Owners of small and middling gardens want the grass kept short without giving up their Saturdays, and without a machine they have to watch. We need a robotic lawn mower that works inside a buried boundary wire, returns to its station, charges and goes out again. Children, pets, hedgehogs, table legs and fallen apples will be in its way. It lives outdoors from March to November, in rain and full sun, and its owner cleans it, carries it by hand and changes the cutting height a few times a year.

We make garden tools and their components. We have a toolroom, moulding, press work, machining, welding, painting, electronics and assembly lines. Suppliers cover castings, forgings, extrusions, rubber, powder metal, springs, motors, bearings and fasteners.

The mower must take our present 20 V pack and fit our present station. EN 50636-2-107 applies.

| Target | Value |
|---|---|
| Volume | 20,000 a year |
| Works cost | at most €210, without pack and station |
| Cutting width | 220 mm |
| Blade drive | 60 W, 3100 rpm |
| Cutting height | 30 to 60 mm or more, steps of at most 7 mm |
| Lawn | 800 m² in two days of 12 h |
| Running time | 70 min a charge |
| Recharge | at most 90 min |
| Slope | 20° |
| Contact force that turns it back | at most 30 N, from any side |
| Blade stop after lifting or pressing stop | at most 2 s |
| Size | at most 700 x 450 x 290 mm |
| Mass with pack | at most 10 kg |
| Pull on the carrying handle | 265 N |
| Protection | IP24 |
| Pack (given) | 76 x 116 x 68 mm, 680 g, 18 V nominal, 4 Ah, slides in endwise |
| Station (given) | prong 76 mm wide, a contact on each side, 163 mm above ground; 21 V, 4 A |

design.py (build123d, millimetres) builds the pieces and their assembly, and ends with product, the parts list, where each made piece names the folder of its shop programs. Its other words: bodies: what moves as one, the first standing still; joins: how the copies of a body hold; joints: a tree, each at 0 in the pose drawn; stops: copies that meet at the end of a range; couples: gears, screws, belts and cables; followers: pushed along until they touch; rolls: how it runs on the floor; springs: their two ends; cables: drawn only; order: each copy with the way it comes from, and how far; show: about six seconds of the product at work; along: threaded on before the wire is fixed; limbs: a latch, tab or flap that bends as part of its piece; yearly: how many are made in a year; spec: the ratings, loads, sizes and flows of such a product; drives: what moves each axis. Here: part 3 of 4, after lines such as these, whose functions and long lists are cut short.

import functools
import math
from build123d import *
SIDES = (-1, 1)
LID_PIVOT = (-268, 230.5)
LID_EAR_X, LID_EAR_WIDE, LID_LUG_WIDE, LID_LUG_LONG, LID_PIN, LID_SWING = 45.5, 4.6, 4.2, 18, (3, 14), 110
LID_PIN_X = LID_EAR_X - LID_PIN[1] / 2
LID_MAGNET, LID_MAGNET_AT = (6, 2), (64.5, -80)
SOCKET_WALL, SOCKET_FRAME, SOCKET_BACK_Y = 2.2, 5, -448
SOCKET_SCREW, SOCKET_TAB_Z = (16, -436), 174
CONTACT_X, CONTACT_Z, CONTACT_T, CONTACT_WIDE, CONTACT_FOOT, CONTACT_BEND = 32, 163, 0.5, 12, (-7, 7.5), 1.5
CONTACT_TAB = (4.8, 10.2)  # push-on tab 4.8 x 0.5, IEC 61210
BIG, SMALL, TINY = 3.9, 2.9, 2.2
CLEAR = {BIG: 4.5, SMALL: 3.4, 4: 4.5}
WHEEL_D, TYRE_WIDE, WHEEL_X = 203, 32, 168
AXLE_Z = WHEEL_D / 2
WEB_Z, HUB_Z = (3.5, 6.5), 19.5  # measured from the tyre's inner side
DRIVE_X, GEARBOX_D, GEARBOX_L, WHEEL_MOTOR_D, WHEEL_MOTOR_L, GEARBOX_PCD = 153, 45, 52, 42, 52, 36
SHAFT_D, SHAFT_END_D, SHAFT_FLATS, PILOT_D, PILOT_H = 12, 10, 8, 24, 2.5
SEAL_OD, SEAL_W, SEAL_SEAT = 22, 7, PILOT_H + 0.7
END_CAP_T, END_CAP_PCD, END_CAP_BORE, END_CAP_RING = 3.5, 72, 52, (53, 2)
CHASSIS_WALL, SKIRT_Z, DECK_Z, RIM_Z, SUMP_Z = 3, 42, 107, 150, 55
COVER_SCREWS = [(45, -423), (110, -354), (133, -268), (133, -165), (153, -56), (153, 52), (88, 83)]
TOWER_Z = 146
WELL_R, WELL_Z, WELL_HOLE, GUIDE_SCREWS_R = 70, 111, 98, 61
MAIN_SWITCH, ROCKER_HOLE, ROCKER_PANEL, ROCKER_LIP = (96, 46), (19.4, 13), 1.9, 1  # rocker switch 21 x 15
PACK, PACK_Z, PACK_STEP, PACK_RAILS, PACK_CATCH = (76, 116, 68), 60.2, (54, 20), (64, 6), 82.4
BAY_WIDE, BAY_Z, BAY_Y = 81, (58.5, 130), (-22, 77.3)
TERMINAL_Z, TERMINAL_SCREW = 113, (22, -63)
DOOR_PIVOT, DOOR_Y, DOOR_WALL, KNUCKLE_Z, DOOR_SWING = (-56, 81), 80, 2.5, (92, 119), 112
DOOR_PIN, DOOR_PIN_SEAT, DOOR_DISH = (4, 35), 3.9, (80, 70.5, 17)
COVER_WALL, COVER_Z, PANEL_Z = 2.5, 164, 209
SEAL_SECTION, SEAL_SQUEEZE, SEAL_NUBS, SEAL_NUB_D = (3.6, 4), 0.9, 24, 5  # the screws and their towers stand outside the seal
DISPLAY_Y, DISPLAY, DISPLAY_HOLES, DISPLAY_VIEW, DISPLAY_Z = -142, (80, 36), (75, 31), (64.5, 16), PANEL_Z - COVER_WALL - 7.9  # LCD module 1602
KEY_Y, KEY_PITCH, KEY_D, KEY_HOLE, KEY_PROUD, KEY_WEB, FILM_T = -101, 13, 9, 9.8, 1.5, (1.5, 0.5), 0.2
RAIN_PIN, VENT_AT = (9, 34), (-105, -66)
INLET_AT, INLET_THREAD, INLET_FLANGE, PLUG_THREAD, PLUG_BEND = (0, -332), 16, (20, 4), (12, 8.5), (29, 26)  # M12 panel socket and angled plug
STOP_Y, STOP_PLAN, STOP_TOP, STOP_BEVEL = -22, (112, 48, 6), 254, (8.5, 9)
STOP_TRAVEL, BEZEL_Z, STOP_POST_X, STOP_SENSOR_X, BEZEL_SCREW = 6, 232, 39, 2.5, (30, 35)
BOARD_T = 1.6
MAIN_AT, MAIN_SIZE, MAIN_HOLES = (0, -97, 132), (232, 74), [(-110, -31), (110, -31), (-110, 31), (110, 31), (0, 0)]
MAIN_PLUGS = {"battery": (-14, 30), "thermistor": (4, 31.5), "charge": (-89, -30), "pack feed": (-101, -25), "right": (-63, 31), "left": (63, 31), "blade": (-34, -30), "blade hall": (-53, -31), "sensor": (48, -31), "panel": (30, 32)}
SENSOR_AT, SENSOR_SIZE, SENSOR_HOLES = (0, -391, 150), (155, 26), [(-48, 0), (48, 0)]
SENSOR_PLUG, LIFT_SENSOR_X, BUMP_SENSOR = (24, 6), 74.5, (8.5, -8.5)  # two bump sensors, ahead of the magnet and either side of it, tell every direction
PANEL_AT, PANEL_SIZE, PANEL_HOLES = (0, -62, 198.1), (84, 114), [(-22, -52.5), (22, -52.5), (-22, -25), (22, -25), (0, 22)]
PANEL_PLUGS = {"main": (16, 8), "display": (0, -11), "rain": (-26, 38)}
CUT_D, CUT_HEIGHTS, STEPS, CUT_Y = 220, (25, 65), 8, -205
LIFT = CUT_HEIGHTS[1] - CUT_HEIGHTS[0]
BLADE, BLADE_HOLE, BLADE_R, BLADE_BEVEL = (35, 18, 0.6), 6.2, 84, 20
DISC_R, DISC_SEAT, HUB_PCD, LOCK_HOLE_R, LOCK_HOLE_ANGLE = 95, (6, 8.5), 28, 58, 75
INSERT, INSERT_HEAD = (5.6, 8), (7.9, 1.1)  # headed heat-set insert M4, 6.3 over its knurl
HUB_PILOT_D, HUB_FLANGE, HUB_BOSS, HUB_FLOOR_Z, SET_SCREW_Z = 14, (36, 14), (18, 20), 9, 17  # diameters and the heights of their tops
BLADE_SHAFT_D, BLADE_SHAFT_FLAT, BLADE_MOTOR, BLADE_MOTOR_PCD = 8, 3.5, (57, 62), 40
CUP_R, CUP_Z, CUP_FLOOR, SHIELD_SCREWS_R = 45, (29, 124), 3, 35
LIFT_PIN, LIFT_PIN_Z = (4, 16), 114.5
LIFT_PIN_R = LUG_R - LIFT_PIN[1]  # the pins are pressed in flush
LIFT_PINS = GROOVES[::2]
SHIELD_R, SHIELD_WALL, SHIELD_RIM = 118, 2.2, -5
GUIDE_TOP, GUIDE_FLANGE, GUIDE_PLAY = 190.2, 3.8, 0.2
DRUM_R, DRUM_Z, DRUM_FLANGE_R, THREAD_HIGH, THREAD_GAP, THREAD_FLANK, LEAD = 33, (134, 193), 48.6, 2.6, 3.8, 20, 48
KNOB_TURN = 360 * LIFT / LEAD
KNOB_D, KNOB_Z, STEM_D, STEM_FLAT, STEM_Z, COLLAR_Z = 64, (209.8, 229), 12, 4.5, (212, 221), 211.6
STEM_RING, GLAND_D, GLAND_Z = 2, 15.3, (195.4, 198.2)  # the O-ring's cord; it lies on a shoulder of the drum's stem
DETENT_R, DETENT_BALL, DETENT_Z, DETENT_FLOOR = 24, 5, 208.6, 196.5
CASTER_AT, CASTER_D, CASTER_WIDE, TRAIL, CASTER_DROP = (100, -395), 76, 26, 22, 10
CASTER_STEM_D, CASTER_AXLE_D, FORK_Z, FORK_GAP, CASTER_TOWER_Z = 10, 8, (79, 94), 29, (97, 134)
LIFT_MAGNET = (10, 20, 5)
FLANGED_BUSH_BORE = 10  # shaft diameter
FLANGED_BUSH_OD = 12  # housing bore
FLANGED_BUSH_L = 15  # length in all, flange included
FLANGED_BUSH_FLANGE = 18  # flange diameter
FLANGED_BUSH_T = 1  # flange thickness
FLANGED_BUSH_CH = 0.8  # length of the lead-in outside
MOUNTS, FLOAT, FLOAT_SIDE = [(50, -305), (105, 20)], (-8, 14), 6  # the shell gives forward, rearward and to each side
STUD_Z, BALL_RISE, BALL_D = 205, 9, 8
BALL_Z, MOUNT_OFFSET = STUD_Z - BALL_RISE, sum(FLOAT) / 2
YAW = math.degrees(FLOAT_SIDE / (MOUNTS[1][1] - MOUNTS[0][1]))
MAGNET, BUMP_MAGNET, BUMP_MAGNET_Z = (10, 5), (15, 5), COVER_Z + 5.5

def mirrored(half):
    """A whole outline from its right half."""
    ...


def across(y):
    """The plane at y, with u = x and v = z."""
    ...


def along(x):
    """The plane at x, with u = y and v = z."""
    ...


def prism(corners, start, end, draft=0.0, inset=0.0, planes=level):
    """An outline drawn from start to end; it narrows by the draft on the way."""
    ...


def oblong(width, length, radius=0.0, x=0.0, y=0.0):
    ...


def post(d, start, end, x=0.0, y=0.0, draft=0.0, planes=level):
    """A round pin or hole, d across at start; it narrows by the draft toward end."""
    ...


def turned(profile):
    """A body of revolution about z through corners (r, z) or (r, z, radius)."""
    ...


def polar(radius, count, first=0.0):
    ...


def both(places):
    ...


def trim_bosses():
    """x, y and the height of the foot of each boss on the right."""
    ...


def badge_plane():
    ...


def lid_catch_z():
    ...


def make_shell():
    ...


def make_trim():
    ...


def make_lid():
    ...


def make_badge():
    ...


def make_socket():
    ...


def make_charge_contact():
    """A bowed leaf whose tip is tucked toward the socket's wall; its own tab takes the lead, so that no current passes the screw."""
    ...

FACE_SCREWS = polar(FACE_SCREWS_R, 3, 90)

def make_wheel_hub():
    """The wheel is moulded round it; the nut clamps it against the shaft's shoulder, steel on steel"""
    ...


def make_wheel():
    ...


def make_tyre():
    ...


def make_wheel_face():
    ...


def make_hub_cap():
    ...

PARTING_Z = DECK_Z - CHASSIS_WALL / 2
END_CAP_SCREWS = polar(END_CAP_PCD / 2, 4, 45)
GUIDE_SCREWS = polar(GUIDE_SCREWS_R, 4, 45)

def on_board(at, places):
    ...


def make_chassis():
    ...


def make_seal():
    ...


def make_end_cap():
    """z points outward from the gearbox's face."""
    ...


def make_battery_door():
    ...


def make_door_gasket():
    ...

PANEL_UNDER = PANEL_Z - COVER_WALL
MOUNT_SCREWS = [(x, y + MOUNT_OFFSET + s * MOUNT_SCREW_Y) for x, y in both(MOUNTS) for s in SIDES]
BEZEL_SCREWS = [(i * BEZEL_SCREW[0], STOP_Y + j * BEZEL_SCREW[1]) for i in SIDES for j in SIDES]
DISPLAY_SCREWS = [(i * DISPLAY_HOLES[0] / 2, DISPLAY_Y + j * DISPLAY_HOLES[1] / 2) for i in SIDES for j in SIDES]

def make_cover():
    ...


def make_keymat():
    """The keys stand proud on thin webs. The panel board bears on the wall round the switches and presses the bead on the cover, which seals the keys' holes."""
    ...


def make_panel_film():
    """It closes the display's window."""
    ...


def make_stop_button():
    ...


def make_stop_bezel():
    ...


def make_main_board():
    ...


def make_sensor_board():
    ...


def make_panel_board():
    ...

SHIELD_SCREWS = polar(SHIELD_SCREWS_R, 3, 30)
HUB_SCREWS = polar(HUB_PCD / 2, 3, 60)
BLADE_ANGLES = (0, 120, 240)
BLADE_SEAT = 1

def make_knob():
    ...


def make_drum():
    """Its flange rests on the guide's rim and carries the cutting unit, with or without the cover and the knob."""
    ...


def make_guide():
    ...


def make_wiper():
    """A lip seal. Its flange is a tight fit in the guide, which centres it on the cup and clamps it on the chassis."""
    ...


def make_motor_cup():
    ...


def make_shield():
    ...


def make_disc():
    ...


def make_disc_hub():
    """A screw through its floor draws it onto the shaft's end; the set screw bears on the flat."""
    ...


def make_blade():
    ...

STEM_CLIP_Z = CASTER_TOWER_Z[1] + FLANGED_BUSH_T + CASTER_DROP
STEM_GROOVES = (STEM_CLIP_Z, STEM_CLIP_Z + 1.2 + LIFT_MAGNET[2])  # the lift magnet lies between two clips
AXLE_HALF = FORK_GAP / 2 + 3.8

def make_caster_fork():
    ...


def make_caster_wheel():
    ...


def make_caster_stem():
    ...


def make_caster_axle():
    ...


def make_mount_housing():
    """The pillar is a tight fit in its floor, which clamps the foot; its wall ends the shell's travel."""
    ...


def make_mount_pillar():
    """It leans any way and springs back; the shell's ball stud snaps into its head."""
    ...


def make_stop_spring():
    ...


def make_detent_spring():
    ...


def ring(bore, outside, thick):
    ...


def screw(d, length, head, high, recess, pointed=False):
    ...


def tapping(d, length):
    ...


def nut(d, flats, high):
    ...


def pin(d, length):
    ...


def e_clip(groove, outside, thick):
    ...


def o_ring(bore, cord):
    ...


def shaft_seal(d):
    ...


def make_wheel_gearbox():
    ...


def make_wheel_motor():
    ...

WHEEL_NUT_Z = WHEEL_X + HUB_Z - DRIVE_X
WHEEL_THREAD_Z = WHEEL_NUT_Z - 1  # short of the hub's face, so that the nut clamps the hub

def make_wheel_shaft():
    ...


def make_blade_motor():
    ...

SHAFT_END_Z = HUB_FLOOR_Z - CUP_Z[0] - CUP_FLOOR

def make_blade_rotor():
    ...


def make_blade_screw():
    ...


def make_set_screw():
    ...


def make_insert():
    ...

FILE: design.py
def make_battery():
    """z from its underside, y from its contact end."""
    (wide, long, high), (step, step_high), (rails, rail_high), catch = PACK, PACK_STEP, PACK_RAILS, PACK_CATCH
    slot = TERMINAL_Z + 4 - PACK_Z
    with BuildPart() as pack:
        add([prism(oblong(wide, long, 7, 0, long / 2), 0, high - step_high), prism(oblong(step, long - 4, 5, 0, long / 2 - 2), high - step_high, high)])
        add(prism(oblong(rails, long - 30, 1, 0, long / 2 - 12), high - rail_high, high))
        add(prism([(catch - 8.4, high, 0), (catch, high, 0), (catch, high + 2.7, 0), (catch - 2.4, high + 2.7, 0)], -9, 9, planes=along))
        add(prism([(long - 18, high, 0), (long, high - 12, 0), (long, high, 0)], -step, step, planes=along), mode=Mode.SUBTRACT)
        add(prism(oblong(26, 11, 3, 0, long - 10.5), high - 12, high - 1))  # its button, pressed down by the thumb of the hand that grips the tail
        add([prism(mirrored([(1.7, -0.5, 0), (0.5, 3, 0), (0.5, 16, 0)]), slot - 3.2, slot + 3.2).translate((x, 0)) for x in (-10, 0, 10)], mode=Mode.SUBTRACT)  # flared slots
    return pack.part


def make_battery_terminal():
    x, y = TERMINAL_SCREW
    with BuildPart() as block:
        add([prism(oblong(2 * x + 10, 12, 3, 0, y), TERMINAL_Z, TERMINAL_Z + 3), prism(oblong(30.6, BAY_Y[0] + 1 - y, 0, 0, (BAY_Y[0] + 1 + y) / 2), TERMINAL_Z, TERMINAL_Z + 8)])
        blade = prism(mirrored([(0.5, 0, 0), (0.5, 13.5, 0), (0.15, 15, 0)]), TERMINAL_Z + 1, TERMINAL_Z + 7)
        add([blade.translate((dx, BAY_Y[0])) for dx in (-10, 0, 10)])  # plus, thermistor, minus
        add([post(CLEAR[SMALL], TERMINAL_Z, TERMINAL_Z + 4, s * x, y) for s in SIDES], mode=Mode.SUBTRACT)
    return block.part


def make_main_switch():
    with BuildPart() as switch:
        add([prism(oblong(21, 15), 0, 2), prism(oblong(18.9, 12.7), -12.5, 0), *(prism(oblong(0.8, 4.8, 0, s * 3.5), -20, -12.5) for s in SIDES)])
        grip, edge = -ROCKER_PANEL - ROCKER_LIP, ROCKER_HOLE[0] / 2
        add([prism([(s * 9, grip, 0), (s * (edge + 0.45), grip, 0), (s * 9, -9, 0)], -2.8, 2.8, planes=across) for s in SIDES])  # snap wedges
        add(prism([(-8.3, 2, 0), (8.3, 2, 0), (8.3, 5.1, 0), (0, 3, 0), (-8.3, 3.1, 0)], -5, 5, planes=across))
    return switch.part


def make_switch_boot():
    """Its lip is squeezed between the switch's rim and the chassis."""
    with BuildPart() as boot:
        add(prism(oblong(23.4, 17.4, 1.5), -1.3 * ROCKER_LIP, 6.5))
        fillet(boot.edges().group_by(Axis.Z)[-1], 1)
        add([prism(oblong(21, 15), 0, 5.7), prism(oblong(18.9, 12.7), -2, 0)], mode=Mode.SUBTRACT)
    return boot.part


def make_display_board():
    with BuildPart() as module:
        add([prism(oblong(*DISPLAY), -BOARD_T, 0), *(post(16, -3.6, -1, s * 16, -2) for s in SIDES)])
        with GridLocations(*DISPLAY_HOLES, 2, 2):
            Hole(1.25)
    return module.part


def make_display_glass():
    with BuildPart() as glass:
        add(prism(oblong(71.3, 24.3), 0, 7.6))
        add(prism(oblong(*DISPLAY_VIEW), 7.1, 8), mode=Mode.SUBTRACT)
    return glass.part


def make_ring_terminal():
    with BuildPart() as tag:
        add([prism(oblong(17, 8, 3.9, 4.5), 0, 0.8), post(3.6, 7, 14, 0, 1.8, planes=along)])
        Cylinder(2.15, 4, mode=Mode.SUBTRACT)
    return tag.part


def make_receptacle():
    """From the tab's end; the lead leaves along x."""
    with BuildPart() as flag:
        add([prism(oblong(6, 2.2), -2, 6.4), post(3.2, -3, 7, 0, -1.8, planes=along)])
        add(prism(oblong(CONTACT_TAB[0] + 0.04, CONTACT_T), 0, 7), mode=Mode.SUBTRACT)
    return flag.part


def make_lift_magnet():
    with BuildPart() as magnet:
        add(ring(*LIFT_MAGNET))
        fillet(magnet.edges().filter_by(GeomType.CIRCLE), 0.3)
    return magnet.part


def make_charge_inlet():
    (flange, face), r = INLET_FLANGE, INLET_THREAD / 2
    with BuildPart() as inlet:
        add(turned([(0, -19), (3.5, -19), (3.5, -15), (r, -15), (r, 0), (flange / 2, 0), (flange / 2, face, 0.4), (PLUG_THREAD[0] / 2, face), (PLUG_THREAD[0] / 2, face - 9), (4.2, face - 9), (4.2, face - 0.5), (0, face - 0.5)]))
    return inlet.part


def make_charge_plug():
    """From the end of its thread; the lead leaves along x."""
    (d, reach), (arm, bend) = PLUG_THREAD, PLUG_BEND
    with BuildPart() as plug:
        add([turned([(4.35, 0), (d / 2, 0), (d / 2, reach), (10, reach), (10, 14), (9.5, 14), (9.5, bend + 9.5, 6), (0, bend + 9.5), (0, reach + 0.5), (4.35, reach + 0.5)]), post(17.4, 0, arm, 0, bend, planes=along)])
        add(post(6.5, arm - 12, arm, 0, bend, planes=along), mode=Mode.SUBTRACT)
    return plug.part


def make_vent():
    with BuildPart() as vent:
        add(turned([(0, 5), (8, 5, 1.5), (8, 0), (5, 0), (5, -COVER_WALL), (5.4, -COVER_WALL), (4.7, -6), (3.5, -6), (3.5, 2), (0, 2)]))
    return vent.part


def make_flanged_bush_bush():
    with BuildPart() as bush:
        with Locations((0, 0, FLANGED_BUSH_T - FLANGED_BUSH_L)):
            Cylinder(FLANGED_BUSH_OD / 2, FLANGED_BUSH_L, align=(Align.CENTER, Align.CENTER, Align.MIN))
        chamfer(bush.edges().filter_by(GeomType.CIRCLE).sort_by(Axis.Z)[0], FLANGED_BUSH_CH, FLANGED_BUSH_CH * math.tan(math.radians(30)), reference=bush.faces().filter_by(GeomType.CYLINDER)[0])
        Cylinder(FLANGED_BUSH_FLANGE / 2, FLANGED_BUSH_T, align=(Align.CENTER, Align.CENTER, Align.MIN))
        Cylinder(FLANGED_BUSH_BORE / 2, 3 * FLANGED_BUSH_L, mode=Mode.SUBTRACT)
        rims = bush.edges().filter_by(GeomType.CIRCLE)
        chamfer(rims.group_by(Axis.Z)[-1].sort_by(SortBy.RADIUS)[0], 0.3 * FLANGED_BUSH_T)
        fillet(rims.group_by(Axis.Z)[-1].sort_by(SortBy.RADIUS)[-1], 0.2 * FLANGED_BUSH_T)
    return bush.part


def make_ball_stud():
    with BuildPart() as stud:
        add([post(5, -10, 0), post(4.6, 0, BALL_RISE)])
        with BuildSketch():
            RegularPolygon(3.5, 6, major_radius=False)
        extrude(amount=2.5)
        with Locations((0, 0, BALL_RISE)):
            Sphere(BALL_D / 2)
    return stud.part


def make_ball():
    with BuildPart() as ball:
        Sphere(DETENT_BALL / 2)
    return ball.part


# Assembly

DOWN = Rot(180, 0, 0)
CUT = Pos(0, CUT_Y, CUT_HEIGHTS[1])
WELL = Pos(0, CUT_Y, 0)
DRIVES = [Location(Plane((s * DRIVE_X, 0, AXLE_Z), x_dir=(0, 0, 1), z_dir=(s, 0, 0))) for s in SIDES]  # right, left
WHEELS = [drive * Pos(0, 0, WHEEL_X - DRIVE_X) for drive in DRIVES]
BLADES = [CUT * Rot(0, 0, a) * Pos(BLADE_R, 0, 0) for a in BLADE_ANGLES]
CASTERS = [Pos(x, y, 0) for x, y in both([CASTER_AT])]
CASTER_AXLES = [caster * Pos(0, TRAIL, CASTER_D / 2) * Rot(0, 90, 0) for caster in CASTERS]
MOUNT_PLACES = [Pos(x, y, COVER_Z) for x, y in both(MOUNTS)]
CONTACTS = [Location(Plane((s * CONTACT_X, SOCKET_BACK_Y - SOCKET_WALL, CONTACT_Z), x_dir=(0, 0, -s), z_dir=(0, -1, 0))) for s in SIDES]
SWITCH = Pos(*MAIN_SWITCH, SUMP_Z - ROCKER_LIP) * DOWN
PLUG_Z = COVER_Z + INLET_FLANGE[1] - PLUG_THREAD[1]
RAIN_PINS = [Pos(x, y, PANEL_Z) for x, y in both([RAIN_PIN])]
MOTOR_FACE = CUP_Z[0] + CUP_FLOOR


def at(places, z, turn=Pos()):
    return [Pos(x, y, z) * turn for x, y in places]


if __name__ == "__main__":
    big_screw, small_screw, short_screw, tiny_screw = tapping(BIG, 13), tapping(SMALL, 9.5), tapping(SMALL, 8), tapping(TINY, 6.5)
    cap_screw, button_screw, nut_m4 = screw(4, 10, 7, 4, 3), screw(4, 10, 7.6, 2.2, 2.5), nut(4, 7, 3.2) + ring(4, 6.4, 5)
    wheel, tyre, wheel_face, hub_cap, end_cap = make_wheel(), make_tyre(), make_wheel_face(), make_hub_cap(), make_end_cap()
    gearbox, wheel_motor, wheel_shaft, wheel_seal, cap_ring = make_wheel_gearbox(), make_wheel_motor(), make_wheel_shaft(), shaft_seal(SHAFT_D), o_ring(*END_CAP_RING)
    wheel_hub, washer, wheel_nut = make_wheel_hub(), ring(8.4, 16, 1.6), nut(8, 13, 6.8) + ring(8, 12.2, 9.2)

    blade, blade_screw, insert, lift_pin, lid_pin = make_blade(), make_blade_screw(), make_insert(), pin(*LIFT_PIN), pin(*LID_PIN)
    fork, caster_wheel, stem, axle, bush = make_caster_fork(), make_caster_wheel(), make_caster_stem(), make_caster_axle(), make_flanged_bush_bush()
    stem_clip, axle_clip, contact, tag = e_clip(8, 16, 1), e_clip(7, 14, 0.9), make_charge_contact(), make_ring_terminal()
    housing, pillar, stud, stop_spring = make_mount_housing(), make_mount_pillar(), make_ball_stud(), make_stop_spring()
    disc_screw, lid_magnet, lift_magnet, receptacle = screw(4, 8, 7.6, 2.2, 2.5), pin(*LID_MAGNET), make_lift_magnet(), make_receptacle()
    assembly = Compound(children=[
        Pos() * make_chassis(),  # Chassis-1
        Pos(0, 0, RIM_Z - SEAL_SQUEEZE / 2) * make_seal(),  # Perimeter seal-1
        Pos() * make_cover(),  # Cover-1
        *[p * big_screw for p in at(both(COVER_SCREWS), TOWER_Z + 3)],  # Cover screw
        *[p * end_cap for p in DRIVES],  # End cap
        *[p * Pos(0, 0, 0.6) * cap_ring for p in DRIVES],  # End cap O-ring
        *[p * q * big_screw for p in DRIVES for q in at(END_CAP_SCREWS, END_CAP_T)],  # End cap screw
        *[p * gearbox for p in DRIVES],  # Wheel gearbox
        *[p * wheel_motor for p in DRIVES],  # Wheel motor
        *[p * wheel_shaft for p in DRIVES],  # Wheel shaft
        *[p * q * cap_screw for p in DRIVES for q in at(polar(GEARBOX_PCD / 2, 4), END_CAP_T)],  # Gearbox screw, thread lock
        *[p * Pos(0, 0, SEAL_SEAT) * wheel_seal for p in DRIVES],  # Wheel shaft seal
        *[p * wheel_hub for p in WHEELS],  # Wheel hub
        *[p * wheel for p in WHEELS],  # Wheel
        *[p * tyre for p in WHEELS],  # Tyre
        *[p * wheel_face for p in WHEELS],  # Wheel face
        *[p * q * small_screw for p in WHEELS for q in at(FACE_SCREWS, WEB_Z[0], DOWN)],  # Wheel face screw
        *[p * Pos(0, 0, HUB_Z) * washer for p in WHEELS],  # Wheel washer
        *[p * Pos(0, 0, HUB_Z + 1.6) * wheel_nut for p in WHEELS],  # Wheel nut
        *[p * hub_cap for p in WHEELS],  # Hub cap
        *[p * Pos(0, 0, CASTER_TOWER_Z[0]) * DOWN * bush for p in CASTERS],  # Caster bush
        *[p * Pos(0, 0, CASTER_TOWER_Z[1]) * bush for p in CASTERS],  # Caster bush
        *[p * fork for p in CASTERS],  # Caster fork
        *[p * stem for p in CASTERS],  # Caster stem
        *[p * Pos(0, 0, z) * stem_clip for p in CASTERS for z in STEM_GROOVES],  # Stem clip
        *[p * Pos(0, 0, STEM_CLIP_Z + 1) * lift_magnet for p in CASTERS],  # Lift magnet
        *[p * caster_wheel for p in CASTER_AXLES],  # Caster wheel
        *[p * axle for p in CASTER_AXLES],  # Caster axle
        *[p * Pos(0, 0, AXLE_HALF + 0.22) * axle_clip for p in CASTER_AXLES],  # Axle clip
        WELL * make_guide(),  # Cup guide-1
        WELL * Pos(0, 0, WELL_Z) * make_wiper(),  # Wiper-1
        *[WELL * p * big_screw for p in at(GUIDE_SCREWS, WELL_Z + GUIDE_FLANGE)],  # Guide screw
        WELL * make_drum(),  # Height drum-1
        WELL * Pos(0, 0, sum(GLAND_Z) / 2) * o_ring(STEM_D, STEM_RING),  # Stem O-ring-1
        WELL * make_knob(),  # Height knob-1
        WELL * Pos(0, 0, STEM_Z[1] + 2.5) * big_screw,  # Knob screw-1
        WELL * Pos(0, DETENT_R, DETENT_FLOOR) * make_detent_spring(),  # Detent spring-1
        WELL * Pos(0, DETENT_R, DETENT_Z) * make_ball(),  # Detent ball-1
        CUT * make_motor_cup(),  # Motor cup-1
        *[CUT * Rot(0, 0, a) * Pos(LIFT_PIN_R, 0, LIFT_PIN_Z) * Rot(0, 90, 0) * lift_pin for a in LIFT_PINS],  # Lift pin
        CUT * Pos(0, 0, MOTOR_FACE - 2) * DOWN * shaft_seal(BLADE_SHAFT_D),  # Blade shaft seal-1
        CUT * Pos(0, 0, MOTOR_FACE) * make_blade_motor(),  # Blade motor-1
        CUT * Pos(0, 0, MOTOR_FACE) * make_blade_rotor(),  # Blade motor shaft-1
        *[CUT * p * cap_screw for p in at(polar(BLADE_MOTOR_PCD / 2, 4, 45), CUP_Z[0], DOWN)],  # Blade motor screw, thread lock
        CUT * make_shield(),  # Blade shield-1
        *[CUT * p * big_screw for p in at(SHIELD_SCREWS, CUP_Z[0] - SHIELD_WALL, DOWN)],  # Shield screw
        CUT * make_disc_hub(),  # Disc hub-1
        CUT * Pos(0, 0, DISC_SEAT[0]) * DOWN * button_screw,  # Hub end screw, thread lock-1
        CUT * Pos(BLADE_SHAFT_FLAT + 5, 0, SET_SCREW_Z) * Rot(0, 90, 0) * make_set_screw(),  # Hub set screw, thread lock-1
        CUT * make_disc(),  # Blade disc-1
        *[CUT * p * disc_screw for p in at(HUB_SCREWS, DISC_SEAT[0], DOWN)],  # Disc screw, thread lock
        *[p * Pos(0, 0, BLADE_SEAT) * DOWN * insert for p in BLADES],  # Blade insert
        *[p * blade for p in BLADES],  # Blade
        *[p * Pos(0, 0, -0.1) * DOWN * blade_screw for p in BLADES],  # Blade screw
        Pos() * make_battery_terminal(),  # Battery terminal-1
        *[p * small_screw for p in at(both([TERMINAL_SCREW]), TERMINAL_Z + 3)],  # Terminal screw
        Pos(0, BAY_Y[0] + 1, PACK_Z) * make_battery(),  # Battery-1
        Pos() * make_battery_door(),  # Battery door-1
        Pos(0, DOOR_Y, sum(BAY_Z) / 2) * Rot(90, 0, 0) * make_door_gasket(),  # Door gasket-1
        Pos(*DOOR_PIVOT, KNUCKLE_Z[0] - 4) * pin(*DOOR_PIN),  # Door pin-1
        SWITCH * make_main_switch(),  # Main switch-1
        SWITCH * make_switch_boot(),  # Switch boot-1
        Pos(*MAIN_AT) * make_main_board(),  # Main board-1
        Pos(*SENSOR_AT) * make_sensor_board(),  # Sensor board-1
        *[p * small_screw for place, holes in ((MAIN_AT, MAIN_HOLES), (SENSOR_AT, SENSOR_HOLES)) for p in at(on_board(place, holes), place[2] + BOARD_T)],  # Board screw
        Pos(*PANEL_AT) * make_panel_board(),  # Panel board-1
        *[p * short_screw for p in at(on_board(PANEL_AT, PANEL_HOLES), PANEL_AT[2], DOWN)],  # Panel board screw
        Pos(0, DISPLAY_Y, DISPLAY_Z) * make_display_board(),  # Display board-1
        Pos(0, DISPLAY_Y, DISPLAY_Z) * make_display_glass(),  # Display glass-1
        *[p * tiny_screw for p in at(DISPLAY_SCREWS, DISPLAY_Z - BOARD_T, DOWN)],  # Display screw
        Pos(0, KEY_Y, PANEL_UNDER) * make_keymat(),  # Keymat-1
        Pos(0, 0, PANEL_Z) * make_panel_film(),  # Panel film-1
        Pos(0, STOP_Y, 0) * make_stop_button(),  # Stop button-1
        Pos(0, STOP_Y, PANEL_Z + STOP_TRAVEL + 0.5) * pin(*MAGNET),  # Stop magnet-1
        *[Pos(s * STOP_POST_X, STOP_Y, PANEL_Z) * stop_spring for s in SIDES],  # Stop spring
        Pos(0, STOP_Y, 0) * make_stop_bezel(),  # Stop bezel-1
        *[p * small_screw for p in at(BEZEL_SCREWS, PANEL_Z + 2.5)],  # Bezel screw
        *[p * button_screw for p in RAIN_PINS],  # Rain electrode
        *[p * Pos(0, 0, -COVER_WALL) * DOWN * Rot(0, 0, 90) * tag for p in RAIN_PINS],  # Rain terminal
        *[p * Pos(0, 0, -COVER_WALL - 0.8) * DOWN * nut_m4 for p in RAIN_PINS],  # Rain nut
        Pos(*INLET_AT, COVER_Z) * make_charge_inlet(),  # Charge inlet-1
        Pos(*INLET_AT, COVER_Z - COVER_WALL) * DOWN * nut(INLET_THREAD, 19, 3),  # Inlet nut-1
        Pos(*INLET_AT, PLUG_Z) * Rot(0, 0, 180) * make_charge_plug(),  # Charge plug-1
        Pos(*VENT_AT, COVER_Z) * make_vent(),  # Vent-1
        *[p * housing for p in MOUNT_PLACES],  # Mount housing
        *[p * small_screw for p in at(MOUNT_SCREWS, COVER_Z + 2.5)],  # Mount screw
        *[p * pillar for p in MOUNT_PLACES],  # Mount pillar
        *[p * stud for p in at(both(MOUNTS), STUD_Z, DOWN)],  # Ball stud
        Pos() * make_shell(),  # Shell-1
        Pos() * make_trim(),  # Trim-1
        *[Pos(x, y, z - 2) * DOWN * short_screw for x, y, z in both(trim_bosses())],  # Trim screw
        badge_plane().location * make_badge(),  # Badge-1
        Pos() * make_lid(),  # Lid-1
        *[Pos(s * LID_PIN_X, *LID_PIVOT) * Rot(0, s * 90, 0) * lid_pin for s in SIDES],  # Lid pin
        *[p * lid_magnet for z in (-0.2 - LID_MAGNET[1], 0.6) for p in at(both([LID_MAGNET_AT]), lid_catch_z() + z)],  # Lid magnet
        Pos(0, SENSOR_AT[1], BUMP_MAGNET_Z) * pin(*BUMP_MAGNET),  # Bump magnet-1
        Pos() * make_socket(),  # Nose socket-1
        *[p * small_screw for p in at(both([SOCKET_SCREW]), SOCKET_TAB_Z - 2.9, DOWN)],  # Socket screw
        *[p * contact for p in CONTACTS],  # Charge contact
        *[p * Pos(0, 0, CONTACT_T) * short_screw for p in CONTACTS],  # Contact screw
        *[p * Pos(0, CONTACT_FOOT[0], -CONTACT_TAB[1]) * Rot(0, 0, 90 - 90 * s) * receptacle for p, s in zip(CONTACTS, SIDES)],  # Contact receptacle
    ])


# Product

def copies(name, *numbers):
    """copies("Pin", 3) is Pin-1 to Pin-3; copies("Pin", 4, 6) is Pin-4 to Pin-6."""
    first, last = (1, *numbers)[-2:]
    return [f"{name}-{k}" for k in range(first, last + 1)]


def made(folder, material, finish, **more):
    return {"folder": folder, "material": material, "finish": finish, **more}


def unit(name, material, finish, grams, **more):
    return {"bought": name, "material": material, "finish": finish, "grams": grams, **more}


def thread(male, d, pitch, start, end):
    return {"male": male, "d": d, "pitch": pitch, "from": list(start), "to": list(end)}


def put(names, way=None, travel=40):
    names = [names] if isinstance(names, str) else names
    return {"put": names, "from": list(way), "travel": travel} if way else {"put": names}


def group(name, *steps):
    return {"group": name, "steps": list(steps)}


def hinge(name, on, moves, place, axis, **more):
    return {"name": name, "type": "hinge", "on": on, "moves": moves, "at": list(place), "axis": list(axis), **more}


def slide(name, on, moves, place, axis, span, **more):
    return {**hinge(name, on, moves, place, axis, **more), "type": "slide", "range": span}


def cable(d, finish, *points):
    return {"d": d, "finish": finish, "through": [[body, list(place), list(way)] for body, place, way in points]}


def plug(name, dx=0.0):
    x, y = MAIN_PLUGS[name]
    return "chassis", (MAIN_AT[0] + x + dx, MAIN_AT[1] + y, MAIN_AT[2] + 10), BELOW


def panel_plug(name):
    x, y = PANEL_PLUGS[name]
    return "chassis", (PANEL_AT[0] + x, PANEL_AT[1] + y, PANEL_AT[2] - 7)


ABOVE, BELOW, FRONT, REAR = (0, 0, 1), (0, 0, -1), (0, -1, 0), (0, 1, 0)
HANDS = ((1, -1, "right"), (2, 1, "left"))  # copy, side, name
POLES = ((1, "red rubber"), (-1, "black rubber"))
BLACK, GREY = "#1b1d1c plastic", "#66716e plastic"
GEARMOTOR = "brushless planetary gear motor 45 mm, 18 V 15 W, 100:1, 31 rpm, 2.5 N m, Hall encoder, output shaft in two ball bearings for 200 N radial"
BLADE_DRIVE = "brushless motor 57 mm, 18 V 60 W, 3100 rpm, 0.18 N m, two sealed ball bearings, Hall encoder, shaft with a flat and an M4 end hole"
LCD = "character LCD module 1602, 16 x 2, 80 x 36, 5 V, I2C controller"
ROCKER = f"rectangular rocker switch 21 x 15, cut-out {ROCKER_HOLE[0]} x {ROCKER_HOLE[1]}, 1-pole, 10 A, with silicone sealing boot, IP65"
INLET = "circular connector M12 A, 4 pins, panel, front mount, 250 V, 4 A, IP67, with its sealing ring"
CUT_Z = CUT_HEIGHTS[1]
STAINLESS = {"material": "stainless steel 304", "finish": "stainless steel"}

pieces = {
    "Shell": made("shell", "ASA", "#1b97bf plastic"),
    "Trim": made("trim", "ASA", "#8f9c99 plastic"),
    "Lid": made("lid", "PC", "clear"),
    "Badge": made("badge", "PC", "white plastic"),
    "Nose socket": made("socket", "PC-ABS", BLACK),
    "Charge contact": made("charge_contact", "phosphor bronze", "nickel"),
    "Chassis": made("chassis", "PP-GF30", BLACK),
    "Perimeter seal": made("seal", "silicone", "white rubber"),
    "Cover": made("cover", "ASA", BLACK),
    "End cap": made("end_cap", "PA6-GF30", BLACK),
    "Wheel hub": made("wheel_hub", "sintered steel", "blackened steel"),
    "Wheel": made("wheel", "PP-GF30", BLACK),
    "Tyre": made("tyre", "TPE", "black rubber"),
    "Wheel face": made("wheel_face", "ASA", GREY),
    "Hub cap": made("hub_cap", "PP", GREY),
    "Caster fork": made("caster_fork", "PA6-GF30", BLACK),
    "Caster wheel": made("caster_wheel", "PP", BLACK),
    "Caster stem": made("caster_stem", "stainless steel 304", "stainless steel"),
    "Caster axle": made("caster_axle", "cold-heading steel C10C", "zinc steel"),
    "Cup guide": made("guide", "acetal (POM)", BLACK),
    "Wiper": made("wiper", "rubber EPDM", "black rubber"),
    "Height drum": made("drum", "PA6", "white plastic"),
    "Height knob": made("knob", "ASA", "#e8402f plastic"),
    "Motor cup": made("motor_cup", "PBT-GF30", BLACK),
    "Blade shield": made("shield", "PP", BLACK),
    "Disc hub": made("disc_hub", "aluminium 6061-T6", "aluminium"),
    "Blade disc": made("disc", "PA6-GF30", "#3a3d3c plastic"),
    "Blade": made("blade", "stainless steel 420", "stainless steel"),
    "Battery door": made("battery_door", "PA6", BLACK),
    "Door gasket": made("door_gasket", "foam", "black foam"),
    "Keymat": made("keymat", "silicone", "#19a37a rubber"),
    "Panel film": made("panel_film", "PC", "clear"),
    "Stop button": made("stop_button", "ASA", "#f0452f plastic"),
    "Stop bezel": made("stop_bezel", "ASA", BLACK),
    "Mount housing": made("mount_housing", "PA6-GF30", BLACK),
    "Mount pillar": made("mount_pillar", "rubber EPDM", "black rubber"),
    "Stop spring": made("stop_spring", "stainless steel 304", "stainless steel"),
    "Detent spring": made("detent_spring", "stainless steel 304", "stainless steel"),
    "Main board": made("main_board", "FR4", "green"),
    "Sensor board": made("sensor_board", "FR4", "green"),
    "Panel board": made("panel_board", "FR4", "green"),
    "Wheel gearbox": unit(GEARMOTOR, "steel", "blackened steel", 330, threads=[thread(False, 4, 0.7, (x, y, 0), (x, y, -9)) for x, y in polar(GEARBOX_PCD / 2, 4)]),
    "Wheel motor": unit(GEARMOTOR, "steel", "zinc steel", 270),
    "Wheel shaft": unit(GEARMOTOR, "hardened steel", "steel", 60, threads=[thread(True, 8, 1.25, (0, 0, WHEEL_THREAD_Z), (0, 0, WHEEL_NUT_Z + 12))]),
    "Blade motor": unit(BLADE_DRIVE, "steel", "aluminium", 460, threads=[thread(False, 4, 0.7, (x, y, 0), (x, y, 9)) for x, y in polar(BLADE_MOTOR_PCD / 2, 4, 45)]),
    "Blade motor shaft": unit(BLADE_DRIVE, "hardened steel", "steel", 190, threads=[thread(False, 4, 0.7, (0, 0, SHAFT_END_Z), (0, 0, SHAFT_END_Z + 10))]),
    "Battery": unit("slide-in Li-ion battery pack 20 V (18 V nominal) 4 Ah, 72 Wh, 5S2P, with protection board, thermistor and sprung catch", "ABS", "#2b2f30 plastic", 680),
    "Battery terminal": unit("blade terminal block for a 20 V slide-in pack, 3 poles, 20 A", "PA6", BLACK, 14),
    "Main switch": unit(ROCKER, "PA6", "black plastic", 4),
    "Switch boot": unit(ROCKER, "silicone", "clear", 1),
    "Display board": unit(LCD, "glass-filled epoxy board", "green", 12),
    "Display glass": unit(LCD, "glass", "#8fc77a plastic", 23),
    "Wheel shaft seal": unit("rotary shaft seal 12 x 22 x 7, type A, nbr", "rubber", "black rubber", 4.1),
    "Blade shaft seal": unit("rotary shaft seal 8 x 22 x 7, type A, nbr", "rubber", "black rubber", 4.8),
    "End cap O-ring": {"bought": f"ORING {END_CAP_RING[0]}x{END_CAP_RING[1]}"},
    "Stem O-ring": {"bought": f"ORING {STEM_D}x{STEM_RING}"},
    "Charge inlet": unit(INLET, "brass, nickel plated", "nickel", 21, threads=[thread(True, INLET_THREAD, 1.5, (0, 0, -15), (0, 0, 0)), thread(False, PLUG_THREAD[0], 1, (0, 0, -5), (0, 0, INLET_FLANGE[1]))]),
    "Inlet nut": unit("lock nut M16 x 1.5, 19 across flats", "brass, nickel plated", "nickel", 2.8, threads=[thread(False, INLET_THREAD, 1.5, (0, 0, 0), (0, 0, 3))]),
    "Charge plug": unit("circular cable plug M12 A, 4 pins, angled, 250 V, 4 A", "PA6", "black plastic", 23, threads=[thread(True, PLUG_THREAD[0], 1, (0, 0, 0), (0, 0, PLUG_THREAD[1]))]),
    "Vent": unit("snap-in membrane vent plug 10 mm, IP67", "PA6", "grey plastic", 1.2),
    "Caster bush": unit("flanged plain bush 10 x 12 x 15, flange 18, plastic", "filled pa6 with solid lubricant", "#4a4d4c plastic", 0.96),
    "Ball stud": unit("ball stud DIN 71803, ball 8, thread-forming M5 x 10", "steel", "zinc steel", 4.6, threads=[thread(True, 5, -0.8, (0, 0, 0), (0, 0, -10))]),
    "Blade screw": unit("mower blade shoulder screw M4 x 6, shoulder 6, thread lock", "stainless steel 304", "stainless steel", 2, threads=[thread(True, 4, 0.7, (0, 0, -BLADE_SEAT - 0.1), (0, 0, -7.2))]),
    "Rain terminal": unit("ring terminal 1.5 mm2, M4", "copper", "tin", 0.7),
    "Contact receptacle": unit("flag push-on receptacle 4.8 x 0.5, 1.5 mm2, 12 A, spring clip with lock", "phosphor bronze", "tin", 0.6),
    "Blade insert": unit("headed brass heat-set insert M4 x 8, head 7.9, for a hole of 5.6", "brass", "brass", 1, threads=[thread(False, 4, 0.7, (0, 0, 0), (0, 0, -INSERT[1]))]),
    "Detent ball": {"bought": f"BALL {DETENT_BALL}"},
    "Stem clip": {"bought": "DIN6799 8", **STAINLESS},
    "Axle clip": {"bought": "DIN6799 7", **STAINLESS},
    **{name: unit(kind.format(*sizes), "stainless steel 304", "stainless steel", grams) for name, kind, sizes, grams in (
        ("Lift pin", "pin ISO 8745 {} x {}, grooved over half its length", LIFT_PIN, 1.6), ("Lid pin", "pin ISO 8742 {} x {}, grooved in the middle", LID_PIN, 0.7),
        ("Door pin", "hinge pin {} x {}, knurled at one end", DOOR_PIN, 3.4))},
    "Wheel washer": {"bought": "ISO7089 M8"},
    "Wheel nut": {"bought": "ISO7040 M8"},
    "Hub set screw, thread lock": {"bought": "ISO4026 M4x5"},
    "Stop magnet": {"bought": "MAGNET 10x5"},
    "Lift magnet": unit("ring magnet 20 x 10 x 5, magnetised along, neodymium, epoxy coated", "neodymium magnet", "black plastic", 8.84),
    "Bump magnet": {"bought": "MAGNET 15x5"},
    "Lid magnet": {"bought": "MAGNET 6x2"},
    **{name: unit(f"{head} sealing screw M4 x 10, with a captive O-ring seal under its head", "stainless steel 304", "stainless steel", grams, threads=[thread(True, 4, 0.7, (0, 0, 0), (0, 0, -10))])
       for name, head, grams in (("Gearbox screw, thread lock", "socket cap", 1.9), ("Blade motor screw, thread lock", "socket cap", 1.9), ("Rain electrode", "button head", 1.4))},
    "Hub end screw, thread lock": {"bought": "ISO7380 M4x10", **STAINLESS},
    "Contact screw": {"bought": "TAPPING 2.9x8", **STAINLESS},
    "Disc screw, thread lock": {"bought": "ISO7380 M4x8", **STAINLESS},
    "Rain nut": {"bought": "ISO10511 M4", **STAINLESS},
    **{f"{name} screw": {"bought": "TAPPING 3.9x13"} for name in ("Cover", "End cap", "Guide", "Knob", "Shield")},
    **{f"{name} screw": {"bought": "TAPPING 2.9x9.5"} for name in ("Wheel face", "Terminal", "Board", "Bezel", "Mount", "Socket")},
    **{f"{name} screw": {"bought": "TAPPING 2.9x8"} for name in ("Panel board", "Trim")},
    "Display screw": {"bought": "TAPPING 2.2x6.5"},
}

bodies = {
    "chassis": ["Chassis-1"],
    **{f"{hand} wheel": [*(f"{name}-{k}" for name in ("Wheel shaft", "Wheel hub", "Wheel", "Tyre", "Wheel face", "Wheel washer", "Wheel nut", "Hub cap")), *copies("Wheel face screw", 3 * k - 2, 3 * k)] for k, _, hand in HANDS},
    **{f"{hand} caster": [*(f"{name}-{k}" for name in ("Caster fork", "Caster stem", "Lift magnet", "Caster axle", "Axle clip")), *copies("Stem clip", 2 * k - 1, 2 * k)] for k, _, hand in HANDS},
    **{f"{hand} caster wheel": [f"Caster wheel-{k}"] for k, _, hand in HANDS},
    "knob": ["Height drum-1", "Height knob-1", "Knob screw-1"],
    "detent": ["Detent ball-1"],
    "cutting unit": ["Motor cup-1", *copies("Lift pin", 3), "Blade shaft seal-1", "Blade motor-1", *copies("Blade motor screw, thread lock", 4), "Blade shield-1", *copies("Shield screw", 3)],
    "disc": ["Blade motor shaft-1", "Disc hub-1", "Hub end screw, thread lock-1", "Hub set screw, thread lock-1", "Blade disc-1", *copies("Disc screw, thread lock", 3), *copies("Blade insert", 3), *copies("Blade screw", 3)],
    **{f"blade {k}": [f"Blade-{k}"] for k in (1, 2, 3)},
    "door": ["Battery door-1", "Door gasket-1", "Door pin-1"],
    "stop button": ["Stop button-1", "Stop magnet-1"],
    "shell": ["Shell-1", "Trim-1", *copies("Trim screw", 8), "Badge-1", "Bump magnet-1", *copies("Lid magnet", 2), "Nose socket-1",
              *(copy for name in ("Lid pin", "Socket screw", "Charge contact", "Contact screw", "Contact receptacle") for copy in copies(name, 2)), *copies("Ball stud", 4)],
    "lid": ["Lid-1", *copies("Lid magnet", 3, 4)],
}

joins = [
    *([f"{a}-{k}", f"{b}-{k}", how] for k in (1, 2) for a, b, how in (
        ("Tyre", "Wheel", "overmould"), ("Hub cap", "Wheel face", "snap"), ("Wheel", "Wheel hub", "overmould"), ("Contact receptacle", "Charge contact", "clamp"),
        ("Wheel shaft seal", "End cap", "press"), ("Caster stem", "Caster fork", "press"), ("Axle clip", "Caster axle", "snap"))),
    *([f"Stem clip-{k}", f"Caster stem-{(k + 1) // 2}", "snap"] for k in (1, 2, 3, 4)),
    *([copy, "Chassis-1", "press"] for copy in copies("Caster bush", 4)),
    *([copy, "Motor cup-1", "press"] for copy in [*copies("Lift pin", 3), "Blade shaft seal-1"]),
    *([copy, "Blade disc-1", "press"] for copy in copies("Blade insert", 3)),  # knurled, and set hot
    *([copy, "Shell-1", "press"] for copy in copies("Lid pin", 2)),
    *([f"Mount pillar-{k}", f"{name}-{k}", how] for k in (1, 2, 3, 4) for name, how in (("Mount housing", "press"), ("Ball stud", "snap"))),
    ["Battery-1", "Chassis-1", "snap"], ["Door pin-1", "Battery door-1", "press"], ["Door gasket-1", "Battery door-1", "glue"],
    ["Panel film-1", "Cover-1", "glue"], ["Main switch-1", "Chassis-1", "snap"], ["Vent-1", "Cover-1", "snap"],
    ["Stop magnet-1", "Stop button-1", "glue"], *([f"Lid magnet-{k}", "Shell-1" if k < 3 else "Lid-1", "glue"] for k in (1, 2, 3, 4)),
    ["Bump magnet-1", "Shell-1", "glue"], ["Badge-1", "Shell-1", "glue"], ["Perimeter seal-1", "Cover-1", "press"], ["Wiper-1", "Cup guide-1", "press"],
]

joints = [
    *(hinge(f"{hand} wheel", "chassis", f"{hand} wheel", (s * WHEEL_X, 0, AXLE_Z), (1, 0, 0)) for _, s, hand in HANDS),
    *({**hinge(f"{hand} caster", "chassis", f"{hand} caster", (s * CASTER_AT[0], CASTER_AT[1], DECK_Z), ABOVE), "type": "turn-slide", "range": [-CASTER_DROP, 0], "lifted": True} for _, s, hand in HANDS),
    *(hinge(f"{hand} caster wheel", f"{hand} caster", f"{hand} caster wheel", (s * CASTER_AT[0], CASTER_AT[1] + TRAIL, CASTER_D / 2), (1, 0, 0)) for _, s, hand in HANDS),
    hinge("knob", "chassis", "knob", (0, CUT_Y, PANEL_Z), ABOVE, range=[0, KNOB_TURN], holds_by=["Detent ball-1", "Height knob-1"]),
    slide("detent", "chassis", "detent", (0, CUT_Y + DETENT_R, DETENT_Z), ABOVE, [-1.5, 0]),
    slide("cutting height", "chassis", "cutting unit", (0, CUT_Y, WELL_Z), ABOVE, [-LIFT, 0]),
    hinge("disc", "cutting unit", "disc", (0, CUT_Y, CUT_Z + MOTOR_FACE), ABOVE),
    *(hinge(f"blade {k + 1}", "disc", f"blade {k + 1}", tuple(place.position), ABOVE) for k, place in enumerate(BLADES)),
    {**slide("bump", "chassis", "shell", (0, MOUNTS[1][1], BALL_Z), REAR, {"slide": list(FLOAT), "turn": [-YAW, YAW]}), "type": "turn-slide", "about": list(ABOVE)},
    hinge("lid", "shell", "lid", (0, *LID_PIVOT), (1, 0, 0), range=[0, LID_SWING], holds_by="hand"),  # two pairs of magnets keep it shut, its weight keeps it open
    slide("stop", "chassis", "stop button", (0, STOP_Y, BEZEL_Z), BELOW, [0, STOP_TRAVEL]),
    hinge("battery door", "chassis", "door", (*DOOR_PIVOT, PARTING_Z), ABOVE, range=[0, DOOR_SWING], after={"door latch": 7}, holds_by=["Battery door-1", "Chassis-1"]),  # the gasket presses the latch's barb against its keeper
]

# Supply rails
#   +BATT  18 V (15 to 21), held to 8 A by the controller: pack > main switch > J1 > 10 A fuse; the three bridges and the 12 V regulator. It has no other source
#   CHARGE 21 V, 4 A: nose contacts > charge lead > M12 plug and inlet, two pins a pole > J2 > 5 A fuse > shunt > diodes > charge MOSFET > J10 > the pack's plus, ahead of the main switch
#          the MOSFET is off unless the controller turns it on, which it does between 0 and 45 C until the current has tapered
#   +LOGIC 0.2 A, through a diode each from +BATT and from CHARGE: the 5 V converter, so that the station wakes the controller when the pack is flat
#   +12V   0.1 A, regulator: the three gate drivers; their high sides through the stop gate
#   +5V    0.5 A, step-down converter: motor Hall sensors, display, buzzer
#   +3V3   0.3 A, regulator: controller, radio module, inertial sensor, sensor board, panel board
# Loads and inputs
#   right and left wheel motor, 1.2 A, 2.5 A peak: gate drivers U21, U22 and six MOSFETs each > J3, J4 > 8-core leads (three phases, three Hall lines, 5 V, ground)
#   blade motor, 3.6 A, 5.5 A peak: gate driver U23 and six MOSFETs > J5 > 3-core lead; its Hall sensors > J6 > 5-core lead, in the same sleeve from the cup
#   two wire pick-ups, two lift sensors, two bump sensors: sensor board > ribbon > J7
#   the pack's thermistor: middle blade > J9; it returns through the minus blade
#   six keys, display, rain electrodes, two stop sensors: panel board > ribbon > J8
#   stop: the magnet goes in south pole down. Each of two channels holds its line high only while its field is that of the button at rest, and stays low until the start key is pressed;
#         either line cuts the high sides' supply, so that nothing drives; the controller then shorts the windings, which stops the disc in about a second
cables = [
    cable(2.4, "red rubber", ("chassis", (10, TERMINAL_SCREW[1], TERMINAL_Z + 5.5), FRONT), ("chassis", (24, -79, 121), (1, 0, 0)), ("chassis", (62, -60, 121), REAR), ("chassis", (70, 0, 130), REAR),
          ("chassis", (MAIN_SWITCH[0] - 3.5, MAIN_SWITCH[1], 100), BELOW), ("chassis", (MAIN_SWITCH[0] - 3.5, MAIN_SWITCH[1], SUMP_Z + 17), BELOW)),
    cable(2.4, "red rubber", ("chassis", (MAIN_SWITCH[0] + 3.5, MAIN_SWITCH[1], SUMP_Z + 17), ABOVE), ("chassis", (MAIN_SWITCH[0] + 3.5, MAIN_SWITCH[1], 110), ABOVE), ("chassis", (70, 10, 142), (-1, -1, 0)),
          ("chassis", (0, -42, 154), (-0.6, -1, 0)), plug("battery", -2)),
    cable(2.4, "black rubber", ("chassis", (-10, TERMINAL_SCREW[1], TERMINAL_Z + 5.5), FRONT), ("chassis", (-26, -78, 122), (-1, 0, 0)), ("chassis", (-52, -60, 123), REAR), ("chassis", (-52, -42, 138), ABOVE),
          ("chassis", (-28, -52, 156), (1, -0.6, 0)), plug("battery", 2)),
    cable(2.4, "red rubber", ("chassis", (10, TERMINAL_SCREW[1], TERMINAL_Z + 5.5), FRONT), ("chassis", (5, -80, 112), (-0.8, -1, -0.3)), ("chassis", (-40, -88, 111), (-1, 0, 0)), ("chassis", (-76, -66, 114), REAR),
          ("chassis", (-80, -44, 136), ABOVE), ("chassis", (-90, -68, 155), FRONT), ("chassis", (-98, -106, 156), FRONT), plug("pack feed", -2)),
    cable(1.4, "white rubber", ("chassis", (0, TERMINAL_SCREW[1], TERMINAL_Z + 5.5), FRONT), ("chassis", (-24, -84, 122), (-1, 0, 0)), ("chassis", (-57, -60, 123), REAR), ("chassis", (-53, -35, 139), ABOVE),
          ("chassis", (-14, -44, 161), (1, -0.6, 0)), plug("thermistor", -1)),
    *(cable(5, "grey rubber", ("chassis", (s * (DRIVE_X - GEARBOX_L - WHEEL_MOTOR_L + 5), 0, AXLE_Z + WHEEL_MOTOR_D / 2 + 1), ABOVE), ("chassis", (s * 58, -24, 153), FRONT), ("chassis", (s * 62, -50, 158), FRONT), plug(hand)) for _, s, hand in HANDS),
    *(cable(d, finish, ("cutting unit", (dx, CUT_Y + BLADE_MOTOR[0] / 2 + 2, CUT_Z + MOTOR_FACE + 15), REAR), ("cutting unit", (dx, CUT_Y + CUP_R - 6, CUT_Z + MOTOR_FACE + 28), ABOVE),
            ("cutting unit", (dx, CUT_Y + CUP_R - 6, CUT_Z + CUP_Z[1] - 15), ABOVE), ("cutting unit", (dx, CUT_Y + CUP_R + 7, CUT_Z + CUP_Z[1] - 6), REAR),
            ("chassis", (dx - 16, CUT_Y + 74, 172), (-1, 0, -1)), plug(name)) for d, finish, dx, name in ((3.6, "black rubber", -1.4, "blade"), (2.6, "yellow rubber", 1.9, "blade hall"))),
    cable(3.5, "white rubber", ("chassis", (SENSOR_PLUG[0], SENSOR_AT[1] + SENSOR_PLUG[1], SENSOR_AT[2] - 7), BELOW), ("chassis", (36, -370, 123), (1, 1, -0.2)), ("chassis", (104, -312, 119), REAR), ("chassis", (104, -205, 118), REAR),
          ("chassis", (104, -152, 118), REAR), ("chassis", (103, -140, 131), ABOVE), ("chassis", (78, -134, 154), (-1, 0.2, 0)), plug("sensor")),

    # the charge lead's loop lets the shell's nose be lifted to reach the plug
    *(cable(2.4, finish, ("shell", (s * (CONTACT_X + CONTACT_FOOT[0]), SOCKET_BACK_Y + 9.8, CONTACT_Z - 7), BELOW), ("shell", (s * 13, SOCKET_BACK_Y + 9, CONTACT_Z - 27), (-s, 0, 0)), ("shell", (s * 1.2, -438, 148), ABOVE)) for s, finish in POLES),
    cable(5.5, "black rubber", ("shell", (0, -438, 148), ABOVE), ("shell", (22, -422, 167.5), (1, 0.6, 0)), ("chassis", (46, -386, 171), REAR), ("chassis", (20, -358, 171), (-1, 0, 0)),
          ("chassis", (-28, -362, 178), (-1, 0, 0.2)), ("chassis", (-45, -348, 183), REAR), ("chassis", (-PLUG_BEND[0], INLET_AT[1], PLUG_Z + PLUG_BEND[1]), (1, 0, 0))),
    # the inlet's leads lie in a loop on the deck, which lets the cover be lifted 200 to reach their plug
    *(cable(2.4, finish, ("chassis", (s * 2, INLET_AT[1], COVER_Z - 19), BELOW), ("chassis", (10 + s * 1.3, -352, 117), (0.2, -1, -0.4)), ("chassis", (13 + s * 1.3, -384, 111), FRONT), ("chassis", (-8, -402 - s * 1.3, 111), (-1, 0, 0)),
            ("chassis", (-29 - s * 1.3, -383, 113), REAR), ("chassis", (-40 - s, -352 - s, 122), (-0.8, 1, 0)), ("chassis", (-78, -335 - s * 1.3, 121), (-1, 0.4, 0)),
            ("chassis", (-104 + s * 1.3, -312, 119), REAR), ("chassis", (-104 + s * 1.3, -205, 118), REAR), ("chassis", (-104 + s * 1.3, -152, 118), REAR), ("chassis", (-103 + s * 1.3, -140, 131), ABOVE),
            ("chassis", (-94 + s, -136 - s, 154), (0.6, 1, 0)), plug("charge", 2 * s)) for s, finish in POLES),
    # the ribbon's loop lets the cover be lifted to reach its plug
    cable(3.5, "white rubber", (*panel_plug("main"), BELOW), ("chassis", (16, -36, 173), REAR), ("chassis", (16, 14, 168), REAR), ("chassis", (29, 28, 167), (1, 0, 0)), ("chassis", (42, 12, 166), FRONT), ("chassis", (34, -46, 164), FRONT), plug("panel")),
    cable(2.5, "white rubber", ("chassis", (0, DISPLAY_Y + 14, DISPLAY_Z - BOARD_T), BELOW), ("chassis", (0, -100, 181), REAR), (*panel_plug("display"), ABOVE)),
    *(cable(1.4, "blue rubber", ("chassis", (s * RAIN_PIN[0], RAIN_PIN[1] - 14, PANEL_UNDER - 1.8), FRONT), ("chassis", (s * RAIN_PIN[0] - 6, 2, 194), (-0.3, -1, -1)), ("chassis", (-24 + s, -14, 182), FRONT), (*panel_plug("rain"), ABOVE)) for s in SIDES),
]


def drive_steps(k, s):
    inward, outward, screws = (-s, 0, 0), (s, 0, 0), (4 * k - 3, 4 * k)
    return [
        group(f"drive {k}", put(f"End cap-{k}"), put(f"Wheel shaft seal-{k}", inward), put(f"End cap O-ring-{k}", inward),
              put([f"Wheel gearbox-{k}", f"Wheel motor-{k}", f"Wheel shaft-{k}"], inward, 70), put(copies("Gearbox screw, thread lock", *screws), outward)),
        put(f"@drive {k}", outward, 130), put(copies("End cap screw", *screws), outward)]


def caster_steps(k):
    return [
        group(f"caster {k}", put(f"Caster fork-{k}"), put(f"Caster stem-{k}", ABOVE), put(f"Caster wheel-{k}", BELOW, 70), put(f"Caster axle-{k}", (-1, 0, 0), 50), put(f"Axle clip-{k}", ABOVE, 15)),
        put(f"@caster {k}", BELOW, 130), put(f"Stem clip-{2 * k - 1}", FRONT, 15), put(f"Lift magnet-{k}", ABOVE), put(f"Stem clip-{2 * k}", FRONT, 15)]


def wheel_steps(k, s):
    outward = (s, 0, 0)
    return [
        group(f"wheel {k}", put(f"Wheel hub-{k}"), put(f"Wheel-{k}", outward), {"put": [f"Tyre-{k}"], "in_place": "poured"},  # each is injected over what is there
              put(f"Wheel face-{k}", outward), put(copies("Wheel face screw", 3 * k - 2, 3 * k), (-s, 0, 0))),
        put(f"@wheel {k}", outward, 50), put(f"Wheel washer-{k}", outward), put(f"Wheel nut-{k}", outward), put(f"Hub cap-{k}", outward)]


def mount_steps(k):
    return [
        group(f"mount {k}", put(f"Mount housing-{k}"), put(f"Mount pillar-{k}", BELOW, 50)),
        put(f"@mount {k}", ABOVE), put(copies("Mount screw", 2 * k - 1, 2 * k), ABOVE, 60)]


order = [
    put("Chassis-1"), put(copies("Caster bush", 2), BELOW, 70), put(copies("Caster bush", 3, 4), ABOVE), *caster_steps(1), *caster_steps(2),
    *drive_steps(1, -1), *drive_steps(2, 1), put(["Main switch-1", "Switch boot-1"], BELOW),
    group("guide", put("Cup guide-1"), put("Wiper-1", BELOW)), put("@guide", ABOVE, 60), put(copies("Guide screw", 4), ABOVE, 100),
    group("cutting unit", put("Motor cup-1"), put("Blade shaft seal-1", ABOVE, 110), put(["Blade motor-1", "Blade motor shaft-1"], ABOVE, 130), put(copies("Blade motor screw, thread lock", 4), BELOW),
          *(put(f"Lift pin-{k}", (*polar(1, 1, a)[0], 0)) for k, a in enumerate(LIFT_PINS, 1)), {**put("Height drum-1", ABOVE, 60), "lead": LEAD, "at": [0, CUT_Y, 0]}),
    put("@cutting unit", ABOVE, 120), put("Stem O-ring-1", ABOVE),
    {"put": ["Battery terminal-1"], "path": [[0, -20, 0], [0, 0, 50]]}, put(copies("Terminal screw", 2), ABOVE, 50),
    put(["Main board-1", "Sensor board-1"], ABOVE), put(copies("Board screw", 7), ABOVE),
